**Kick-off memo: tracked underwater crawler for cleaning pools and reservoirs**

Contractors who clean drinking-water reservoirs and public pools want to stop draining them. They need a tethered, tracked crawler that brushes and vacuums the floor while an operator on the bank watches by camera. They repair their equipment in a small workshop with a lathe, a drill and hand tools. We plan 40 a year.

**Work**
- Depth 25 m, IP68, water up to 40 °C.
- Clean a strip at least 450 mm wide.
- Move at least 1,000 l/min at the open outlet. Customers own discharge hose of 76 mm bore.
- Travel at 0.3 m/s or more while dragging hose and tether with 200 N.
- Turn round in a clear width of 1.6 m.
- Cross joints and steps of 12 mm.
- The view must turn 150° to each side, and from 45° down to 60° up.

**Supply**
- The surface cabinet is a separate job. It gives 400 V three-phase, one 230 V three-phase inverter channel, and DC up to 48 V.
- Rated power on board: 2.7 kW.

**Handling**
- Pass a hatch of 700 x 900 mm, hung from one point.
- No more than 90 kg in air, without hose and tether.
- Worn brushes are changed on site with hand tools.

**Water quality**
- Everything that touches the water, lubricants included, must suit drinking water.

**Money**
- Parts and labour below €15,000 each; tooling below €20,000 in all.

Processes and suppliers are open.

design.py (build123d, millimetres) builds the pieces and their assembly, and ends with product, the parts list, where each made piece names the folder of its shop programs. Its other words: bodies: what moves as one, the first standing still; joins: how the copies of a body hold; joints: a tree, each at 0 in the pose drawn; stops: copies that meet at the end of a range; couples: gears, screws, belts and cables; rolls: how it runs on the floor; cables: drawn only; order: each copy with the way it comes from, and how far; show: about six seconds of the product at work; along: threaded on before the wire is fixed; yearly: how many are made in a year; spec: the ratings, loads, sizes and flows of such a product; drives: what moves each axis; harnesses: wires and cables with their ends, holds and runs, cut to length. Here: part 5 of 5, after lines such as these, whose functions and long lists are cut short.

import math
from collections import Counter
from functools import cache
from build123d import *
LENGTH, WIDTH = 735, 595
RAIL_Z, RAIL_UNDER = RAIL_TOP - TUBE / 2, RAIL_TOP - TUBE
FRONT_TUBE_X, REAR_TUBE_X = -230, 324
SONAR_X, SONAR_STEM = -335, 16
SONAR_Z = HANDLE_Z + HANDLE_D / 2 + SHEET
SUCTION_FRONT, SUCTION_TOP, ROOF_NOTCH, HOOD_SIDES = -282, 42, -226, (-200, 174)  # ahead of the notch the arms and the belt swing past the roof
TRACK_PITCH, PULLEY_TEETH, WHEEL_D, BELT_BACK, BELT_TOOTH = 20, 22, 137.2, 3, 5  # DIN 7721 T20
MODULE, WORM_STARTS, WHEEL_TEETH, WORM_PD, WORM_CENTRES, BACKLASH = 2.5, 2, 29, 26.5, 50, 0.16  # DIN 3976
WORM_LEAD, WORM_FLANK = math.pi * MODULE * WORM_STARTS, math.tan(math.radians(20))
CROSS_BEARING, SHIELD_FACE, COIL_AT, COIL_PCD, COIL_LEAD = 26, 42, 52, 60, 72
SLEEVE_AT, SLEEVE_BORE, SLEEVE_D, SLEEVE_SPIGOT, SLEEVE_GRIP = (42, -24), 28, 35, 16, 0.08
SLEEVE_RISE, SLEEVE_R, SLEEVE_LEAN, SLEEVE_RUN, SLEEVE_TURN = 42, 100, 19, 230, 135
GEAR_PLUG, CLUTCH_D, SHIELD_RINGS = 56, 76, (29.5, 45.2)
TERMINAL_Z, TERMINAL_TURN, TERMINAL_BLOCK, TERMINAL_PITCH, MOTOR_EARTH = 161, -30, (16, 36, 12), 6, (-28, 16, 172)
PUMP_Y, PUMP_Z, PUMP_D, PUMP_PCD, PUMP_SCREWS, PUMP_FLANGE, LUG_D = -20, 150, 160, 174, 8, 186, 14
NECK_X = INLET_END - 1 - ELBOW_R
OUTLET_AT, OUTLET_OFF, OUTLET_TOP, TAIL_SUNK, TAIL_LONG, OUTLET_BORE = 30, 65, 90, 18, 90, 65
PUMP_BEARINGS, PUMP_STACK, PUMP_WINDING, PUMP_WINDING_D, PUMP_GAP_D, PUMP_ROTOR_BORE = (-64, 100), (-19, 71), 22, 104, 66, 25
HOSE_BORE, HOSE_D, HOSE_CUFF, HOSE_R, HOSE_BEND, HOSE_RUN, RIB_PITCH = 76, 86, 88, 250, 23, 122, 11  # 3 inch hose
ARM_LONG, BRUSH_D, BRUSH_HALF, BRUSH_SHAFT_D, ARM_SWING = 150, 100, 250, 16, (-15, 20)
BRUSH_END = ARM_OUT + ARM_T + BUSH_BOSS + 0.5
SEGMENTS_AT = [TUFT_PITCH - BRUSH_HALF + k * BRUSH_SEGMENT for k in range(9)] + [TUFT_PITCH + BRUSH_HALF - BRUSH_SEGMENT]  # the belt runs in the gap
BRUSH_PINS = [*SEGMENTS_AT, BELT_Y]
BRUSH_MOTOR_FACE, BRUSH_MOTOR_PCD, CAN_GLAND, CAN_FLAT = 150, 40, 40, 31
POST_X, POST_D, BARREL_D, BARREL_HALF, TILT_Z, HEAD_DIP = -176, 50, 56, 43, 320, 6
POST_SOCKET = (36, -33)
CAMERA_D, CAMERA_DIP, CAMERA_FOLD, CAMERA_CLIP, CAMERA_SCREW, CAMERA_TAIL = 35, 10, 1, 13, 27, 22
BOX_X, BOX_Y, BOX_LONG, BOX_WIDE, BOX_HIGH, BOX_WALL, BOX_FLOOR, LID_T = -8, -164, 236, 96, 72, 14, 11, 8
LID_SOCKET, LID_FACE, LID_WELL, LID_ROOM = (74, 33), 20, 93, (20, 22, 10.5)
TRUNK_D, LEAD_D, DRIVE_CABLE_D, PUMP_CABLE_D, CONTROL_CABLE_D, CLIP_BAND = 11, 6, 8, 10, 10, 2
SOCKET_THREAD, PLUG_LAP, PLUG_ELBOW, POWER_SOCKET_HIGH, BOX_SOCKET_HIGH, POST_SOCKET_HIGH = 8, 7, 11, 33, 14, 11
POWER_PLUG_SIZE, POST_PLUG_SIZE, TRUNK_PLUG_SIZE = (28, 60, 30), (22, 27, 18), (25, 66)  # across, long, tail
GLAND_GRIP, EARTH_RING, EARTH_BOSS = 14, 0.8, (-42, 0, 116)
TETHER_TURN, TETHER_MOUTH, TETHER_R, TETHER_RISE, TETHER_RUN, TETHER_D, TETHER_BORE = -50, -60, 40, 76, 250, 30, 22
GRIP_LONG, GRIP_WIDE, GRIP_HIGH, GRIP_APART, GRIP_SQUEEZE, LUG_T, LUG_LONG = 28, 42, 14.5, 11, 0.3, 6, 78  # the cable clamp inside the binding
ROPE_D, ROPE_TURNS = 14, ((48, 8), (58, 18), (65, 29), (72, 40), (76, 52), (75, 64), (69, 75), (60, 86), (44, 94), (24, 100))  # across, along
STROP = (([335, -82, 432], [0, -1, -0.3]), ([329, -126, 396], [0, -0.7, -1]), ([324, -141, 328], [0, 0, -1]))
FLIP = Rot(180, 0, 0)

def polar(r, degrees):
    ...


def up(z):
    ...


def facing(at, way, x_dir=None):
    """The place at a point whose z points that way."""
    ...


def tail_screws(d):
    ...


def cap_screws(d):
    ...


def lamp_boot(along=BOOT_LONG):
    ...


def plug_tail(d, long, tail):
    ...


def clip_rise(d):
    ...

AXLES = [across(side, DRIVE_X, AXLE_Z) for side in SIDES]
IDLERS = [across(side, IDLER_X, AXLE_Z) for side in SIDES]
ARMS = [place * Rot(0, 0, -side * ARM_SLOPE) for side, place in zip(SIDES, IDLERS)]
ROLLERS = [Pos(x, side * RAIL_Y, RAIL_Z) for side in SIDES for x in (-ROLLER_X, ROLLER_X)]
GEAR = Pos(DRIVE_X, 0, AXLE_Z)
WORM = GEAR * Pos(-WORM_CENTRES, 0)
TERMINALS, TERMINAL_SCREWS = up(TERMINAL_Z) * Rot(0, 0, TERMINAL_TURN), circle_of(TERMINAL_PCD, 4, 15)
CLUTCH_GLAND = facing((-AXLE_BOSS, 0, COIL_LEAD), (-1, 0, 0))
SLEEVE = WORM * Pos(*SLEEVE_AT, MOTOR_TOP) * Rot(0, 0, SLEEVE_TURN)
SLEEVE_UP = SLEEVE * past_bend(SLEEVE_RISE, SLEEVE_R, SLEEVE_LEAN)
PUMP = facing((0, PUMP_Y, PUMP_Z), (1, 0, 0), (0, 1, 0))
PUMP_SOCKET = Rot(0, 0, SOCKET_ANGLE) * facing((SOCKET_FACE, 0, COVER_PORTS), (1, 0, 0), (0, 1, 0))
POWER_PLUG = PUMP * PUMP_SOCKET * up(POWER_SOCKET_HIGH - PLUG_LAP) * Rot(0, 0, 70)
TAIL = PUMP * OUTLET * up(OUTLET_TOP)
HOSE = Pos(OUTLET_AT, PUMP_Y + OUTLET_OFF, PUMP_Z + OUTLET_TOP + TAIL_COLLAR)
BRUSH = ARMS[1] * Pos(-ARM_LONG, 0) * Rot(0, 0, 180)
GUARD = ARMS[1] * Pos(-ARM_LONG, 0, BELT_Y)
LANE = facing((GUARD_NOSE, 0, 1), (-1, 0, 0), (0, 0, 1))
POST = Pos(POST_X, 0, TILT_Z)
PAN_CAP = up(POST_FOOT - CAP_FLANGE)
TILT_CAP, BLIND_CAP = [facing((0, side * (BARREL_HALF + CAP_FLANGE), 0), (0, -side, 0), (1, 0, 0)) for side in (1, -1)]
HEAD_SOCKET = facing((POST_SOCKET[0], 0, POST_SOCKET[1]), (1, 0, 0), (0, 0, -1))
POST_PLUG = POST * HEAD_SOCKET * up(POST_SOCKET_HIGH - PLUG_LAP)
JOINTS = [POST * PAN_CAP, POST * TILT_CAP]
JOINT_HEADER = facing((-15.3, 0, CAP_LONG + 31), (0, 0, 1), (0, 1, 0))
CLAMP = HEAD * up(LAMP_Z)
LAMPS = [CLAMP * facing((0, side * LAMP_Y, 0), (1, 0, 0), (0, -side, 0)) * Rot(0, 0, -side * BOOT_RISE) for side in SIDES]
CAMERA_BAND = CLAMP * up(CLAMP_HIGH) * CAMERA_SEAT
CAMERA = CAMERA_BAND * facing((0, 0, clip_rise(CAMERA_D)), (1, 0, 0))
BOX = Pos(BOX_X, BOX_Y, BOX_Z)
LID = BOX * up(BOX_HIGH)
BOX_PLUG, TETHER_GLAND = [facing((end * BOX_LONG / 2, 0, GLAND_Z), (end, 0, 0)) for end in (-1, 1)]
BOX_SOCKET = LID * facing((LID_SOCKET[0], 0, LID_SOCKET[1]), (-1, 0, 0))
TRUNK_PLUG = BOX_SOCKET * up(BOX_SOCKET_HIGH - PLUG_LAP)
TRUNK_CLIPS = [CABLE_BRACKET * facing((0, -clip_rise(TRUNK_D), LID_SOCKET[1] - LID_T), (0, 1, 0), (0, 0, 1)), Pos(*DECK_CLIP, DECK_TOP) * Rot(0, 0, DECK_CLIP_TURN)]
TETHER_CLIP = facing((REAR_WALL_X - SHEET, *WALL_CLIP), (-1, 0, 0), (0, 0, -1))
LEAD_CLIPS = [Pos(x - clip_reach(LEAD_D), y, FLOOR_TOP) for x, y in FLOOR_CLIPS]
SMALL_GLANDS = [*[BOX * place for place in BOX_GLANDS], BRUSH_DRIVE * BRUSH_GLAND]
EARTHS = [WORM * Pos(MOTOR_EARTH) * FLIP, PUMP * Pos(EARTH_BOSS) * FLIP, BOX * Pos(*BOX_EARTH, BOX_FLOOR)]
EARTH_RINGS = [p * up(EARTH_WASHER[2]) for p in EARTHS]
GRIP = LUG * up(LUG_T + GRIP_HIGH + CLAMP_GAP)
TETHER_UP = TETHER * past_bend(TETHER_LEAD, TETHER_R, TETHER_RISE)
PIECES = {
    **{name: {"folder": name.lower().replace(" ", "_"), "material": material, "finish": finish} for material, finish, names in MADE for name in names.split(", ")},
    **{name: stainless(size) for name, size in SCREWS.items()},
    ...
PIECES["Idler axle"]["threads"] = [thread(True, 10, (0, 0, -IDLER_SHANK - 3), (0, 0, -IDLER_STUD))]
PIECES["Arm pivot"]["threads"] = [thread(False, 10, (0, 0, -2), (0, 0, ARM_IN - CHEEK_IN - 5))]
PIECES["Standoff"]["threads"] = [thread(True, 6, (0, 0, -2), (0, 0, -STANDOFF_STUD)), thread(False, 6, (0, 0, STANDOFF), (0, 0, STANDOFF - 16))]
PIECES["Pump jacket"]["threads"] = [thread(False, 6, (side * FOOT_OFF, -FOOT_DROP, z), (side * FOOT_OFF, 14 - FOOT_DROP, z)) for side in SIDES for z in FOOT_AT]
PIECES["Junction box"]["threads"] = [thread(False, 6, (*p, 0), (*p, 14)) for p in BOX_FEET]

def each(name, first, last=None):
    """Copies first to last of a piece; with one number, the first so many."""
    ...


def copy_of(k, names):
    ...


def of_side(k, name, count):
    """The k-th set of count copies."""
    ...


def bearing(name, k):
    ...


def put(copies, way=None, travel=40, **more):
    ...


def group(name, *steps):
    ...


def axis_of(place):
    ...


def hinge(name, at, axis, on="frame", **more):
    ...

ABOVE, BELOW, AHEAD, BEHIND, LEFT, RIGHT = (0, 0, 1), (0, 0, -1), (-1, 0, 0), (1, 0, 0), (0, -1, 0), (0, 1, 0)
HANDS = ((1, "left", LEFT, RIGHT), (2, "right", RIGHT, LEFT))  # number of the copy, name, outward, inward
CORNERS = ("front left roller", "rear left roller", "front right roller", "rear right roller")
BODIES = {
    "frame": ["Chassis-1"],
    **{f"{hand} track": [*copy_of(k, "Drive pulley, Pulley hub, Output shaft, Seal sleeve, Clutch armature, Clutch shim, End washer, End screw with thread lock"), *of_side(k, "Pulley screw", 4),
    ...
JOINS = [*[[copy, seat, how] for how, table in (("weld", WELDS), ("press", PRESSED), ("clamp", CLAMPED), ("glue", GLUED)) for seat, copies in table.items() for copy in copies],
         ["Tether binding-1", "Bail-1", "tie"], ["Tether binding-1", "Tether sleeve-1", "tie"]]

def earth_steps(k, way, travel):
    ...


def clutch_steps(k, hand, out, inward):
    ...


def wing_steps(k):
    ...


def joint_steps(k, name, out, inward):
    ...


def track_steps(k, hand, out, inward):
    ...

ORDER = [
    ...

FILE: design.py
    group("drive unit", put("Gear housing-1"), put(bearing("Worm", 1), ABOVE, 130),
          group("wheel set", put("Cross shaft-1"), put("Cross shaft key-1", BEHIND), put("Worm wheel-1", LEFT, 110), put("Wheel circlip-1", LEFT, 80), put(bearing("Axle", 1), LEFT, 70),
                put(bearing("Axle", 4), RIGHT, 70), put("Hub spacer-1", LEFT, 60), put("Hub spacer-3", RIGHT, 60), put(each("Cross shaft key", 2, 3), BEHIND)), put("@wheel set", RIGHT, 130),
          *clutch_steps(*HANDS[0]), *clutch_steps(*HANDS[1]),
          group("worm", put("Worm shaft-1"), put("Worm-1", BELOW, 90), put("Worm pin-1", LEFT), put(bearing("Motor", 1), ABOVE, 110), put("Shaft circlip-5", ABOVE, 100)),
          put("@worm", ABOVE, 130, lead=WORM_LEAD, at=list(WORM.position)),
          put("Motor bore circlip-1", ABOVE, 100), put("Drive rotor-1", ABOVE, 80), put("Drain plug-1", BELOW), put("Motor housing O-ring-1", ABOVE, 100),
          group("drive motor", put("Motor housing-1"), *earth_steps(1, BELOW, 110), put("Drive stator-1", BELOW, 110), put("Drive gland-1", ABOVE)), put("@drive motor", ABOVE, 100), put(each("Motor housing screw", 4), ABOVE),
          group("terminal cover", put("Terminal cover-1"), put("Terminal cover O-ring-1", BELOW)), put("@terminal cover", ABOVE), put(each("Terminal cover screw", 4), ABOVE), put("Test plug-1", BEHIND)),
    put("@drive unit", ABOVE, 130), put(each("Axle screw", 4), LEFT), put(each("Axle screw", 5, 8), RIGHT), put(each("Jack nut", 2), AHEAD), put(each("Jack screw", 2), AHEAD, 50),
    group("arms", put("Brush shield-1"), put(["Left brush arm-1", "Right brush arm-1"], BELOW), *wing_steps(1), *wing_steps(2), put("Arm bush-1", LEFT), put("Arm bush-2", RIGHT), put("Skirt-1", ABOVE),
          put("Wiper bar-1", ABOVE), put("Clamp strip-1", ABOVE), put(each("Bar screw", 4), ABOVE), put(each("Bar nut", 4), BELOW)),
    put("@arms", AHEAD, 110),
    *[step for k, _, out, inward in HANDS for step in (put(f"Arm pivot-{k}", inward), put(f"Idler axle-{k}", out), put(f"Stop pin-{k}", path=[[0, 18 * inward[1], 0], [15, 0, 0], [0, 0, 120]]), put(f"Stop screw-{k}", out))],
    group("brush drive", put("Brush motor head-1"), put("Can O-ring-1", LEFT), put(["Brush motor-1", "Brush motor shaft-1"], LEFT, 70), put(each("Bonded washer", 4), RIGHT), put(each("Brush motor screw", 4), RIGHT),
          put("Brush motor seal-1", RIGHT, 60), put("Brush motor seal-2", RIGHT, 60), put("Brush motor can-1", LEFT, 140), put("Lead gland-5", BEHIND), put("Brush motor bracket-1", RIGHT), put(each("Can screw", 4), RIGHT),
          put("Motor pulley-1", RIGHT), put("Pulley set screw-1", ARMS[1].x_axis.direction)),
    put("@brush drive", path=[[0, 0, 15], [20, 0, 0], [0, 0, 170]]), put(each("Bracket bolt", 2), BELOW), put(each("Floor nut", 2), ABOVE, 270),
    put("Brush belt-1", in_place="threaded"),  # endless: it is slipped on between motor pulley and arm pivot, and the brush is passed through it
    group("brush", put("Brush shaft-1"), put("Brush pulley-1", RIGHT, 110), put(f"Brush pin-{len(BRUSH_PINS)}", BRUSH.x_axis.direction, 70), put("Guard lid-1", LEFT, 2 * BRUSH_END), put("Belt guard-1", RIGHT, 110),
          put("Lane brush-1", axis_of(GUARD * LANE)), put(each("Lane brush screw", 2), axis_of(GUARD * LANE)), put(f"Brush segment-{len(SEGMENTS_AT)}", RIGHT, 80),
          *[put(name, LEFT, 2 * BRUSH_END) for name in each("Brush segment", len(SEGMENTS_AT) - 1)[::-1]], put(each("Brush pin", len(SEGMENTS_AT)), BRUSH.x_axis.direction, 70)),
    put("@brush", BRUSH.x_axis.direction, 130), put("Brush bush-1", LEFT), put("Brush bush-2", RIGHT), put(each("Guard screw", 2), path=[[0, -35.5, 0], [8, 0, 45], [0, 36, 0], [0, 0, 120]]),
    put("End washer-5", LEFT), put("End screw with thread lock-5", LEFT), put("End washer-6", RIGHT), put("End screw with thread lock-6", RIGHT),
    group("pump", put("Pump case-1"), put("Pump stator-1", BEHIND, 140), put(bearing("Motor", 2), BEHIND, 160), put("Motor bore circlip-2", BEHIND, 150),
          group("pump rotor", put("Pump shaft-1"), put("Pump rotor-1", AHEAD, 220), put(bearing("Pump", 1), BEHIND)), put("@pump rotor", BEHIND, 230),
          put("Shaft circlip-6", AHEAD, 70), put("Seal seat-1", AHEAD, 70), put("Mechanical seal-1", AHEAD, 60),
          group("seal cover", put("Seal cover-1"), put("Seal seat-2", AHEAD), put("Seat bore circlip-1", AHEAD), put("Seal cover O-ring-1", BEHIND)), put("@seal cover", AHEAD, 50),
          put(each("Seal cover screw", 4), AHEAD), put("Oil plug-1", RIGHT),
          put("Impeller key-1", RIGHT), put("Impeller-1", AHEAD), put("End washer-7", AHEAD), put("End screw with thread lock-7", AHEAD), put("Jacket O-ring-1", AHEAD, 230), put("Pump jacket-1", AHEAD, 230), put("Hose tail-1", ABOVE),
          *[put(name, axis_of(TAIL * place)) for name, place in zip(each("Tail screw", 3), tail_screws(HOSE_D))],
          group("pump cover", put("Pump cover-1"), put("Pump cover O-ring-1", AHEAD), *earth_steps(2, AHEAD, 40), put("Pump socket-1", axis_of(PUMP * PUMP_SOCKET)), put("Pump test plug-1", LEFT)), put("@pump cover", BEHIND),
          put(each("Pump cover screw", PUMP_SCREWS), BEHIND),
          group("dome", put("Pump dome-1"), put("Wear plate-1", BEHIND, 120), put(each("Wear plate screw", 3), AHEAD), put("Dome plug-1", RIGHT)), put("@dome", AHEAD, 130),
          put(each("Dome screw", PUMP_SCREWS), AHEAD), put(each("Standoff", 9, 12), BELOW),
          group("elbow", put("Suction elbow-1"), put("Elbow clip-1", BELOW), put("Elbow clip-2", BEHIND)), put("@elbow", AHEAD)),
    put("@pump", path=[[0, 0, 33], [4.5, 0, 0], [0, 0, 170]]),
    group("box", put("Junction box-1"), put(each("Standoff", 13, 16), BELOW), put([*each("Lead gland", 2), "Test plug-2"], AHEAD), put([*each("Lead gland", 3, 4), "Tether gland-1"], BEHIND),
          put(each("Board standoff", 6), ABOVE, 70), *earth_steps(3, ABOVE, 70), put("Control board-1", ABOVE, 70), put(each("Board screw", 6), ABOVE, 70)),
    put("@box", ABOVE, 200), put(each("Floor screw", 8), BELOW),
    group("bumper", put("Front tube-1"), put(each("Side rail", 2), ABOVE), put(["Rear tube-1", "Deck pad-1", "Feeler block-1"], ABOVE), put([*each("Front leg", 2), *each("Rear leg", 2)], BELOW),
          put([*each("Gusset", 2), "Handle-1"], AHEAD), *[put(of_side(k, "Roller cheek", 2), AHEAD if k % 2 else BEHIND) for k in range(1, 5)], put(["Bail-1", "Sonar plate-1"], ABOVE), put("Tether lug-1", ABOVE),
          *[step for k, name in enumerate(CORNERS, 1) for step in (group(name, put(f"Corner roller-{k}"), put(f"Roller sleeve-{k}", ABOVE)), put(f"@{name}", AHEAD if k % 2 else BEHIND))],
          put(each("Roller screw", 4), ABOVE), put(each("Roller nut", 4), BELOW), put("Feeler rod-1", AHEAD), put("Feeler sleeve-1", AHEAD, 90), put("Feeler set screw-1", ABOVE),
          put("Sonar-1", ABOVE), put("Sonar nut-1", BELOW), put(each("Front spacer", 2), RIGHT), put(each("Front spacer", 3, 4), LEFT), put(each("Rear spacer", 4), AHEAD)),
    put("@bumper", ABOVE, 300), put(each("Front leg bolt", 2), LEFT, 50), put(each("Front leg bolt", 3, 4), RIGHT, 50), put(each("Rear leg bolt", 4), BEHIND),
    *[put(of_side(k, name, 2), path=[[0, 14 * inward[1], 0], [30, 0, 0], [0, 0, 100]]) for name in ("Leg washer", "Leg nut") for k, _, _, inward in HANDS],
    put(each("Leg washer", 5, 8), AHEAD, 14), put(each("Leg nut", 5, 8), AHEAD, 14),
    *track_steps(*HANDS[0]), *track_steps(*HANDS[1]),
    group("head", put("Head housing-1"), put("Post socket-1", BEHIND), joint_steps(1, "pan unit", BELOW, ABOVE), put("@pan unit", BELOW, 80), joint_steps(2, "tilt unit", RIGHT, LEFT), put("@tilt unit", RIGHT, 80),
          group("blind cap", put("Blind cap-1"), put("Cap O-ring-3", RIGHT)), put("@blind cap", LEFT),
          *[put(name, axis_of(place)) for name, place in zip(each("Pan cap screw", 3) + each("Barrel cap screw", 6), [cap * p for cap in (PAN_CAP, TILT_CAP, BLIND_CAP) for p in cap_screws(POST_D)])],
          group("idle yoke", put("Idle yoke-1"), put("Yoke bush-1", RIGHT)), put("@idle yoke", LEFT), put("Drive yoke-1", RIGHT), put("Joint washer-2", RIGHT), put("Joint screw with thread lock-2", RIGHT),
          *[put(copies, axis_of(CLAMP), 60) for copies in ("Lower lamp clamp-1", copy_of(1, "Lamp, Lamp window"), copy_of(2, "Lamp, Lamp window"), "Upper lamp clamp-1", each("Clamp screw", 4))],
          put(each("Clamp nut", 4), axis_of(CLAMP * FLIP)),
          group("camera", put(["Camera-1", "Camera window-1"]), put("Camera band-1", axis_of(CAMERA)), put("Camera foot-1", axis_of(CAMERA_BAND * FLIP)), put("Band screw-1", axis_of(CAMERA_BAND)),
                put("Band nut-1", axis_of(CAMERA_BAND * FLIP))), put("@camera", axis_of(CLAMP)), put(each("Foot screw", 2), axis_of(CLAMP), 60),
          put("Thrust ring-1", BELOW), put("Camera deck-1", BELOW), put("Joint washer-1", BELOW), put("Joint screw with thread lock-1", BELOW), put("Trunk clip-2", ABOVE), put("Deck clip screw-1", ABOVE)),
    put("@head", ABOVE), put(each("Deck screw", 2), ABOVE),
    put(["Pump plug-1", "Pump plug sleeve-1"], axis_of(POWER_PLUG)),
    group("cable hose", put("Cable hose-1"), put("Cable hose clip-1", BELOW), put("Blue float sleeve-1", axis_of(SLEEVE_UP), SLEEVE_RUN)), put("@cable hose", path=[[0, 0, 44], [-30, 20, 0], [0, 0, 120]]),
    group("tether", put("Tether sleeve-1"), put(each("Tether float", 2), axis_of(TETHER_UP), TETHER_RUN)), put("@tether", ABOVE),
    put("Tether clamp-1", ABOVE), put("Tether clamp-2", ABOVE), put(each("Tether clamp screw", 4), ABOVE), put("Tether binding-1", in_place="wound"),
    put("Lid O-ring-1", ABOVE),
    group("lid", put("Box lid-1"), put("Box socket-1", AHEAD)), put("@lid", ABOVE),
    group("bracket", put("Cable bracket-1"), put("Trunk clip-1", RIGHT), put("Clip screw-1", RIGHT), put("Clip nut-1", LEFT)), put("@bracket", ABOVE), put(each("Lid screw", 8), ABOVE),
    put("Post plug-1", BEHIND), put(["Box plug-1", "Box plug sleeve-1"], AHEAD, 10),
    group("discharge", put("Discharge hose-1"), put(each("Discharge hose clip", 2), BELOW, 90)), put("@discharge", ABOVE, 100)]

# ---------------------------------------------------------------- wiring
# the board's connectors, from pin 1 on
TETHER_NETS = ["VIN", "RS485_A", "VIDEO_P", "VIDEO_N", "BRUSH_P", "BRUSH_N", "GND", "RS485_B", "CLUTCH_R", "CLUTCH_N", "CLUTCH_L", "PE"]
HEAD_NETS = ["+24V", "PAN_A", "PAN_B", "+5V", "TILT_A", "TILT_B", "+24V", "+24V", "GND", "VIDEO_P", "VIDEO_N", "PAN_POS", "TILT_POS", "GND", "LAMP_N", "LAMP_N"]
CLUTCH_NETS, BRUSH_NETS, SONAR_NETS = [["CLUTCH_L", "CLUTCH_N"], ["CLUTCH_R", "CLUTCH_N"]], ["BRUSH_P", "BRUSH_N"], ["+24V", "GND", "RS485_A", "RS485_B"]

# The cables end just beyond the floats, where they are spliced to the 100 m tether. That has 2.5 mm2 cores for the 24 V and 48 V rails and 1.5 mm2 for
# the other loads: it loses 9 V of the pump's 400 and 3.5 V at low voltage, so the cabinet feeds the 24 V rail with 26.
# Supply rails. All come from the surface cabinet, each through its own fuse, the first two through a 30 mA earth-leakage trip; its stop button drops the first four:
#   400 V three-phase 4.6 A, contactor and overload -> pump cable in the tether -> Pump plug -> pump stator; its thermal switch is in the contactor's loop
#   230 V three-phase 1.6 A, inverter -> drive cable in the Cable hose -> drive stator; its thermal switch is on the inverter's enable input
#   48 V 2.1 A, brush controller -> control cable -> J1 -> J4 -> brush lead -> brush motor
#   42 V 2 x 0.6 A, steering relays -> control cable -> J1 -> J2, J3 with freewheeling diodes -> clutch leads -> clutch coils
#   24 V 2.2 A -> control cable -> J1 -> fuse F1 -> J6 -> head cables -> lamps (Q1), camera, pan and tilt motors (U4, U5); J5 -> sonar lead -> sonar
#   5 V 0.1 A, U1 -> controller U2, bus driver U3, leak probe, and by J6 the angle sensors of pan and tilt
COLOURS = "brown blue black grey white red green yellow violet pink orange turquoise".split()
AMPS = {"VIN": 2.2, "GND": 2.2, "BRUSH_P": 2.1, "BRUSH_N": 2.1, "CLUTCH_L": 0.6, "CLUTCH_R": 0.6, "CLUTCH_N": 1.2, "+24V": 0.85, "LAMP_N": 0.85,
        **{f"{motor}_{pole}": amps for motor, poles, amps in (("PUMP", "UVW", 4.6), ("DRIVE", "UVW", 1.6), ("PAN", "AB", 0.2), ("TILT", "AB", 0.2)) for pole in poles}}
PUMP_NETS, DRIVE_NETS = [[f"{motor}_{core}" for core in ("U", "V", "W", "T1", "T2")] + ["PE"] for motor in ("PUMP", "DRIVE")]
POST_PINS, CAMERA_PINS, LAMP_PINS = (2, 3, 12, 4, 14, 13, 5, 6), (1, 9, 10, 11), ((7, 15), (8, 16))  # of J6 and the box's socket
JOINT_PINS = {"pan": (1, 2, 3, 4, 5), "tilt": (7, 8, 6, 4, 5)}  # of the post's socket, in the order of a gear motor's header: A, B, angle, 5 V, ground
# free lengths with slack for all of pan and tilt, and where they hang; the cables hang side by side, not tied into one bundle
HEAD_LOOPS = {"post": (280, [-95, -58, 245], [-70, -10, 245]), "left": (470, [-70, -55, 255], [-15, -10, 330]), "right": (450, [-70, -80, 255], [-15, -50, 330]), "camera": (470, [-70, -68, 255], [-20, -35, 350])}
POST_NETS = [HEAD_NETS[pin - 1] for pin in POST_PINS]


def spot(place, way="along"):
    return {"at": [round(v, 2) for v in place.position], way: [round(v, 4) for v in axis_of(place)]}


def end_on(copy, by, place, **more):
    return {"on": copy, "by": by, **spot(place, "out"), "row": [round(v, 4) for v in place.x_axis.direction], **more}


def socket_pins(copy, place, count, pitch, by="solder"):
    inner = place * up(-SOCKET_THREAD) * FLIP
    wide = math.ceil(math.sqrt(count))
    return end_on(copy, by, inner, fitted_in_place=by == "solder", pins={str(k): spot(inner * p)["at"] for k, p in zip(range(1, count + 1), GridLocations(pitch, pitch, wide, wide))})


def on_board(ref, **more):
    return {"board": "Control board-1", "ref": ref, "fitted_in_place": True, **more}


def stripped(place):
    return {"by": "strip", **spot(place)}


def held(copy, place):
    return {"by": copy, **spot(place)}


def in_clip(copy, place, d):
    return held(copy, place * facing((0, 0, clip_rise(d)), (0, 1, 0)))


def wiring(nets, pins=None, far=None, most=math.inf):
    """Net, pin, pin at the far end, colour and amps of each conductor."""
    pins = pins or range(1, len(nets) + 1)
    return [[nets[pin - 1], str(pin), str(far[k] if far else k + 1), "green-yellow" if nets[pin - 1] == "PE" else COLOURS[k % len(COLOURS)], min(AMPS.get(nets[pin - 1], 0.05), most)]
            for k, pin in enumerate(pins)]


def cable(kind, d, a, b, *cores, **more):
    return {"kind": kind, "d": d, "from": a, "to": b, "cores": wiring(*cores, **more)}


def wires(size, a, b, *cores, **more):
    return [[net, f"{a}.{pin}", f"{b}.{far}", f"{size} {colour}", amps] for net, pin, far, colour, amps in wiring(*cores, **more)]


def box_lead(name, after, ref, k, kind, size, nets, most, unit, holds, run):
    """From a connector of the board through gland k to a unit."""
    return {"name": name, "after": after,
            "ends": {"board": on_board(ref, keyed="marker sleeve"), "strip": stripped(SMALL_GLANDS[k - 1] * up(-BOX_WALL - 3) * FLIP), "unit": unit},
            "holds": {"gland": held(f"Lead gland-{k}", SMALL_GLANDS[k - 1] * up(GLAND_GRIP)), **holds}, "runs": [["board", 54, "strip", BOX_WALL + 3 + GLAND_GRIP, "gland", *run, "unit"]],
            "cables": [cable(kind, LEAD_D, "strip", "unit", nets, most=most)], "wires": wires(size, "board", "strip", nets, most=most)}


def clutch_lead(k, hand, holds, run):
    """The coil's two thin tails lie in the gap round it while the axle housing goes on. They are drawn out through the open port, crimped to the cable and tucked back under the gland."""
    port, nets = AXLES[k - 1] * CLUTCH_GLAND, CLUTCH_NETS[k - 1]
    lead = box_lead(f"{hand} clutch lead", "@box", f"J{1 + k}", 5 - k, "2x0.75 PUR cable", "0.75 mm2", nets, 0.6, stripped(port * FLIP), {"port": held(f"Clutch gland-{k}", port * up(GLAND_GRIP)), **holds}, run)
    lead["ends"]["coil"] = end_on(f"Clutch coil-{k}", "lead", AXLES[k - 1] * facing((0, CLUTCH_D / 2, COIL_LEAD), (-1, 0.4, 0), (0, 0, 1)))
    lead["runs"].append(["unit", 83, spot(AXLES[k - 1] * Pos(*polar(CLUTCH_D / 2 + 2, 140), COIL_LEAD))["at"], "coil"])
    lead["wires"] += wires("AWG24 PTFE", "unit", "coil", nets, most=0.6)
    return lead


def in_tether(side):
    """The open end and the holds of the cable on that side of the sleeve; the clamp grips its jacket."""
    top, grip = TETHER_UP * Pos(0, side * GRIP_APART / 2, TETHER_RUN), GRIP * facing((GRIP_LONG / 2, -side * GRIP_APART / 2, 0), (1, 0, 0))
    return {"surface": {"by": "open", **spot(top * up(20) * FLIP, "out")}}, {"clamp": held("Tether clamp-1", grip)}, ["surface", 339, spot(top * up(-TETHER_RUN))["at"], "clamp"]


def terminal(face, y=0):
    return end_on("Drive stator-1", "ferrule", WORM * TERMINALS * facing((face * TERMINAL_BLOCK[0] / 2, y, 8), (face, 0, 0), (0, 1, 0)), pitch=TERMINAL_PITCH)


(PUMP_END, PUMP_HOLD, PUMP_RUN), (CONTROL_END, CONTROL_HOLD, CONTROL_RUN) = in_tether(1), in_tether(-1)
HARNESSES = [
    {"name": "Pump cable", "after": "Tether clamp-2",
     "ends": {**PUMP_END, "pump": end_on("Pump socket-1", "mould", POWER_PLUG * plug_tail(*POWER_PLUG_SIZE), drawn="Pump plug-1")}, "holds": PUMP_HOLD,
     "runs": [[*PUMP_RUN, 230, [235, 46, 326], "pump"]],
     "cables": [cable("6x1.5 PUR cable 600 V, aramid braid", PUMP_CABLE_D, "pump", "surface", PUMP_NETS)]},
    {"name": "Control cable", "after": "Tether clamp-2",
     "ends": {**CONTROL_END, "strip": stripped(BOX * TETHER_GLAND * up(-BOX_WALL) * FLIP), "board": on_board("J1"),
              "earth": end_on("Earth screw-3", "ring M4", EARTH_RINGS[2] * facing((0, 0, 0), (0, 1, 0), (0, 0, 1)))},
     "holds": {**CONTROL_HOLD, "clip": in_clip("Tether clip-1", TETHER_CLIP, CONTROL_CABLE_D), "gland": held("Tether gland-1", BOX * TETHER_GLAND * up(GLAND_GRIP))},
     "runs": [[*CONTROL_RUN, 440, [268, 46, 330], [290, 58, 240], [315, 10, 155], "clip", 245, [300, -150, 115], [240, -164, 130], "gland", 28, "strip", 65, "board"],
              ["strip", 75, spot(EARTHS[2] * Pos(-2, 40, 16))["at"], "earth"]],
     "cables": [cable("12x0.75 PUR cable, twisted pairs, aramid braid", CONTROL_CABLE_D, "strip", "surface", TETHER_NETS)],
     "wires": wires("0.75 mm2", "board", "strip", TETHER_NETS[:-1]) + wires("0.75 mm2", "strip", "earth", TETHER_NETS, [12])},
    {"name": "Drive cable", "after": "Motor housing screw-1",
     "ends": {"surface": {"by": "open", **spot(SLEEVE_UP * up(SLEEVE_RUN + 20) * FLIP, "out")}, "strip": stripped(SLEEVE * up(8) * FLIP), "stator": terminal(1)},
     "holds": {"gland": held("Drive gland-1", SLEEVE * up(SLEEVE_SPIGOT + GLAND_GRIP))},
     "runs": [["surface", 297, spot(SLEEVE_UP)["at"], "gland", 22, "strip", 56, "stator"]],
     "cables": [cable("6x0.75 PUR cable 600 V", DRIVE_CABLE_D, "strip", "surface", DRIVE_NETS)],
     "wires": wires("0.75 mm2 600 V", "strip", "stator", DRIVE_NETS)},
    {"name": "Drive earth link", "after": "Drive stator-1",
     "ends": {"earth": end_on("Earth screw-1", "ring M4", EARTH_RINGS[0] * facing((0, 0, 0), (0, 1, 0), (0, 0, 1)), after="Earth screw-1"), "stator": terminal(-1, 2.5 * TERMINAL_PITCH)},
     "runs": [["earth", 58, "stator"]], "wires": wires("0.75 mm2", "earth", "stator", ["PE"])},
    {"name": "Pump leads", "after": "@pump rotor",
     "ends": {"socket": socket_pins("Pump socket-1", PUMP * PUMP_SOCKET, len(PUMP_NETS), 3.5),
              "stator": end_on("Pump stator-1", "lead", PUMP * facing((*polar(45, -40), PUMP_STACK[1] + PUMP_WINDING), (0, 0, 1), (*polar(1, 50), 0))),
              "earth": end_on("Earth screw-2", "ring M4", EARTH_RINGS[1] * facing((0, 0, 0), (0, -1, 0), (0, 0, 1)))},
     "holds": {"fork": spot(PUMP * PUMP_SOCKET * up(-28))},
     "runs": [["socket", 20, "fork", 100, "stator"], ["fork", 95, "earth"]],
     "wires": wires("1.0 mm2 silicone 600 V", "socket", "stator", PUMP_NETS[:5]) + wires("1.0 mm2 silicone", "socket", "earth", PUMP_NETS, [6])},
    clutch_lead(1, "Left", {}, [118, [150, -108, 107], "port", GLAND_GRIP]),
    clutch_lead(2, "Right", {"clip": in_clip("Lead clip-2", LEAD_CLIPS[1], LEAD_D)}, [245, [165, -170, 90], [150, -90, 34], "clip", 145, [142, 44, 50], "port", GLAND_GRIP]),
    box_lead("Brush lead", "@box", "J4", 2, "2x0.75 PUR cable", "0.75 mm2", BRUSH_NETS, 2.1, end_on("Brush motor-1", "lead", SMALL_GLANDS[4] * up(12 - CAN_FLAT)),
             {"clip": in_clip("Lead clip-1", LEAD_CLIPS[0], LEAD_D), "port": held("Lead gland-5", SMALL_GLANDS[4] * up(GLAND_GRIP))},
             [190, [-172, -128, 95], [-140, -90, 40], "clip", 140, [-122, 20, 48], "port", 33]),
    box_lead("Sonar lead", "@bumper", "J5", 1, "4x0.25 PUR cable, twisted pairs", "0.25 mm2", SONAR_NETS, 0.05, end_on("Sonar-1", "lead", facing((SONAR_X + SONAR_STEM / 2, 0, SONAR_Z - 22), BEHIND)),
             {"tie": {"tie": "Front tube-1", **spot(facing((FRONT_TUBE_X, -120, RAIL_UNDER - LEAD_D / 2), RIGHT))}}, [150, [-205, -172, 160], "tie", 180, [-258, -32, 186]]),
    {"name": "Lid leads", "after": "Lid O-ring-1",
     "ends": {"board": {"board": "Control board-1", "ref": "J6"}, "socket": socket_pins("Box socket-1", BOX_SOCKET, len(HEAD_NETS), 2.5)},
     "runs": [["board", 135, spot(LID * Pos(LID_WELL - 25, 0, -6))["at"], spot(LID * Pos(LID_WELL, 0, 15))["at"], "socket"]], "wires": wires("AWG24 silicone", "board", "socket", HEAD_NETS, most=0.85)},
    {"name": "Head cables", "after": "Box plug-1",
     "ends": {"box": end_on("Box socket-1", "mould", TRUNK_PLUG * up(TRUNK_PLUG_SIZE[1]), drawn="Box plug-1"), "camera": end_on("Camera-1", "lead", CAMERA * up(CAMERA_TAIL)),
              "post": end_on("Post socket-1", "mould", POST_PLUG * plug_tail(*POST_PLUG_SIZE), drawn="Post plug-1"),
              **{hand: end_on(f"Lamp-{k}", "lead", LAMPS[k - 1] * lamp_boot()) for k, hand, *_ in HANDS}},
     "holds": {"lid": in_clip("Trunk clip-1", TRUNK_CLIPS[0], TRUNK_D), "deck": in_clip("Trunk clip-2", TRUNK_CLIPS[1], TRUNK_D)},
     "runs": [{"via": ["box", 36, "lid", 185, [-130, -160, 205], [-168, -125, 228], "deck"], "cover": "tape"}, *[["deck", long, *points, name] for name, (long, *points) in HEAD_LOOPS.items()]],
     "cables": [cable("8x0.09 screened PUR robot cable", 4.8, "box", "post", HEAD_NETS, POST_PINS, most=0.2), cable("4x0.25 screened robot cable", 5.3, "box", "camera", HEAD_NETS, CAMERA_PINS, most=0.1),
                *[cable("2x0.25 PUR robot cable", 3.8, "box", hand, HEAD_NETS, LAMP_PINS[k - 1]) for k, hand, *_ in HANDS]]},
    # the socket comes with its leads; their plugs pass its hole, and reach each gear motor before that goes into its bore
    {"name": "Post leads", "after": "Post socket-1",
     "ends": {"socket": socket_pins("Post socket-1", POST * HEAD_SOCKET, len(POST_NETS), 2, "lead"),
              **{name: end_on(f"Joint motor-{k}", "PicoBlade 5", JOINTS[k - 1] * JOINT_HEADER, keyed="marker sleeve") for k, name in enumerate(JOINT_PINS, 1)}},
     "holds": {"fork": spot(POST * facing((18, 0, POST_SOCKET[1] + 4), (-1, 0, 2)))},
     "runs": [["socket", 12, "fork", 80, *[spot(POST * Pos(p))["at"] for p in ((12, -12, -20), (-2, -17, -32), (-13, -9, -20))], "pan"],
              ["fork", 95, *[spot(POST * Pos(p))["at"] for p in ((17, -8, -5), (8, -18, 16), (-10, -22, 14))], "tilt"]],
     "wires": [wire for name, pins in JOINT_PINS.items() for wire in wires("AWG28 PTFE", "socket", name, POST_NETS, pins, most=0.2)]}]
SHOW_RUN = 500

product = {
    "name": "Tracked underwater crawler for cleaning pools and reservoirs",
    "yearly": 40,
    "pieces": PIECES,
    "bodies": BODIES,
    "joins": JOINS,
    "joints": [
        *[hinge(name, GEAR.position, LEFT) for name in ("left track", "right track", "cross shaft")],
        *[hinge(name, IDLERS[0].position, LEFT) for name in ("left idler", "right idler", "brush motor")],
        hinge("drive rotor", WORM.position, ABOVE),
        hinge("impeller", PUMP.position, BEHIND),
        hinge("brush arm", IDLERS[0].position, RIGHT, range=list(ARM_SWING), holds_by="load"),
        hinge("brush", BRUSH.position, LEFT, on="brush arm"),
        hinge("pan", POST.position, ABOVE, range=[-170, 170]),  # the controller's limits, as for tilt
        hinge("tilt", POST.position, RIGHT, on="pan", range=[HEAD_DIP - 60, HEAD_DIP + 90]),
        *[hinge(name, place.position, ABOVE) for name, place in zip(CORNERS, ROLLERS)]],
    "stops": [{"joint": "brush arm", "at": at, "between": ["Left brush arm-1", "Stop pin-1"]} for at in ARM_SWING],
    "couples": [
        {"follows": "drive rotor", "drive": "cross shaft", "ratio": WHEEL_TEETH / WORM_STARTS, "between": ["Worm-1", "Worm wheel-1"]},
        *[{"follows": f"{hand} idler", "drive": f"{hand} track", "between": copy_of(k, "Idler, Drive pulley"), "belt": f"Track belt-{k}"} for k, hand, *_ in HANDS],
        {"follows": "brush motor", "drive": "brush", "between": ["Motor pulley-1", "Brush pulley-1"], "belt": "Brush belt-1"}],

    # 2.5 N m and 750 rpm through 14.5:1 at 78 percent give 28 N m and 310 degrees a second: 400 N and 0.38 m/s at the belts
    # one motor drives both tracks through the cross shaft: a track's "drive" is its clutch, which passes half the torque, or all of it in a turn
    "drives": [
        {"joint": "cross shaft", "by": ["Drive stator-1", "Drive rotor-1"], "rated": 28, "peak": 52, "speed": 310},
        *[{"joint": f"{hand} track", "by": copy_of(k, "Clutch coil, Clutch armature"), "rated": 14, "peak": 28, "speed": 310, "brake": True} for k, hand, *_ in HANDS],
        {"joint": "brush", "by": ["Brush motor-1", "Brush motor shaft-1"], "rated": 5, "peak": 8, "speed": 900},
        {"joint": "impeller", "by": ["Pump stator-1", "Pump rotor-1"], "rated": 7.3, "peak": 15, "speed": 18000},
        *[{"joint": name, "by": copy_of(k, "Joint motor, Joint motor shaft"), "rated": 3, "peak": 4.5, "speed": 20} for k, name in ((1, "pan"), (2, "tilt"))]],
    "rolls": {"along": list(AHEAD), "wheels": [[f"{hand} track", f"Drive pulley-{k}"] for k, hand, *_ in HANDS]},
    "harnesses": HARNESSES,
    # the binding's tail is a strop that takes the tether's pull to the bail
    "cables": [{"d": ROPE_D, "finish": "black rubber", "through": [["frame", at, way] for at, way in STROP]}],
    "order": ORDER,
    "show": [{"light": True, "seconds": 0.4},
             {"move": {"pan": 85, "tilt": 15}, "seconds": 1},
             {"move": {"pan": -85, "tilt": -10}, "seconds": 1.2},
             {"move": {"pan": 0, "tilt": -30, "brush": 360, "impeller": 1800}, "seconds": 0.9},
             {"move": {"roll": SHOW_RUN, "cross shaft": math.degrees(2 * SHOW_RUN / WHEEL_D), "brush": 2160, "impeller": 9000}, "seconds": 3, "steady": True}],
    "spec": {"grams": 76000, "size": [None, WIDTH, None], "depth_m": 25, "ip": 68, "volts": 400, "watts": 2700, "ambient": 40,
             "flows": [{"of": "water", "bar": 1, "in": [NECK_X, PUMP_Y, SUCTION_TOP + 1], "out": spot(HOSE * up(TAIL_LONG - 5))["at"], "bore": 8}]}}
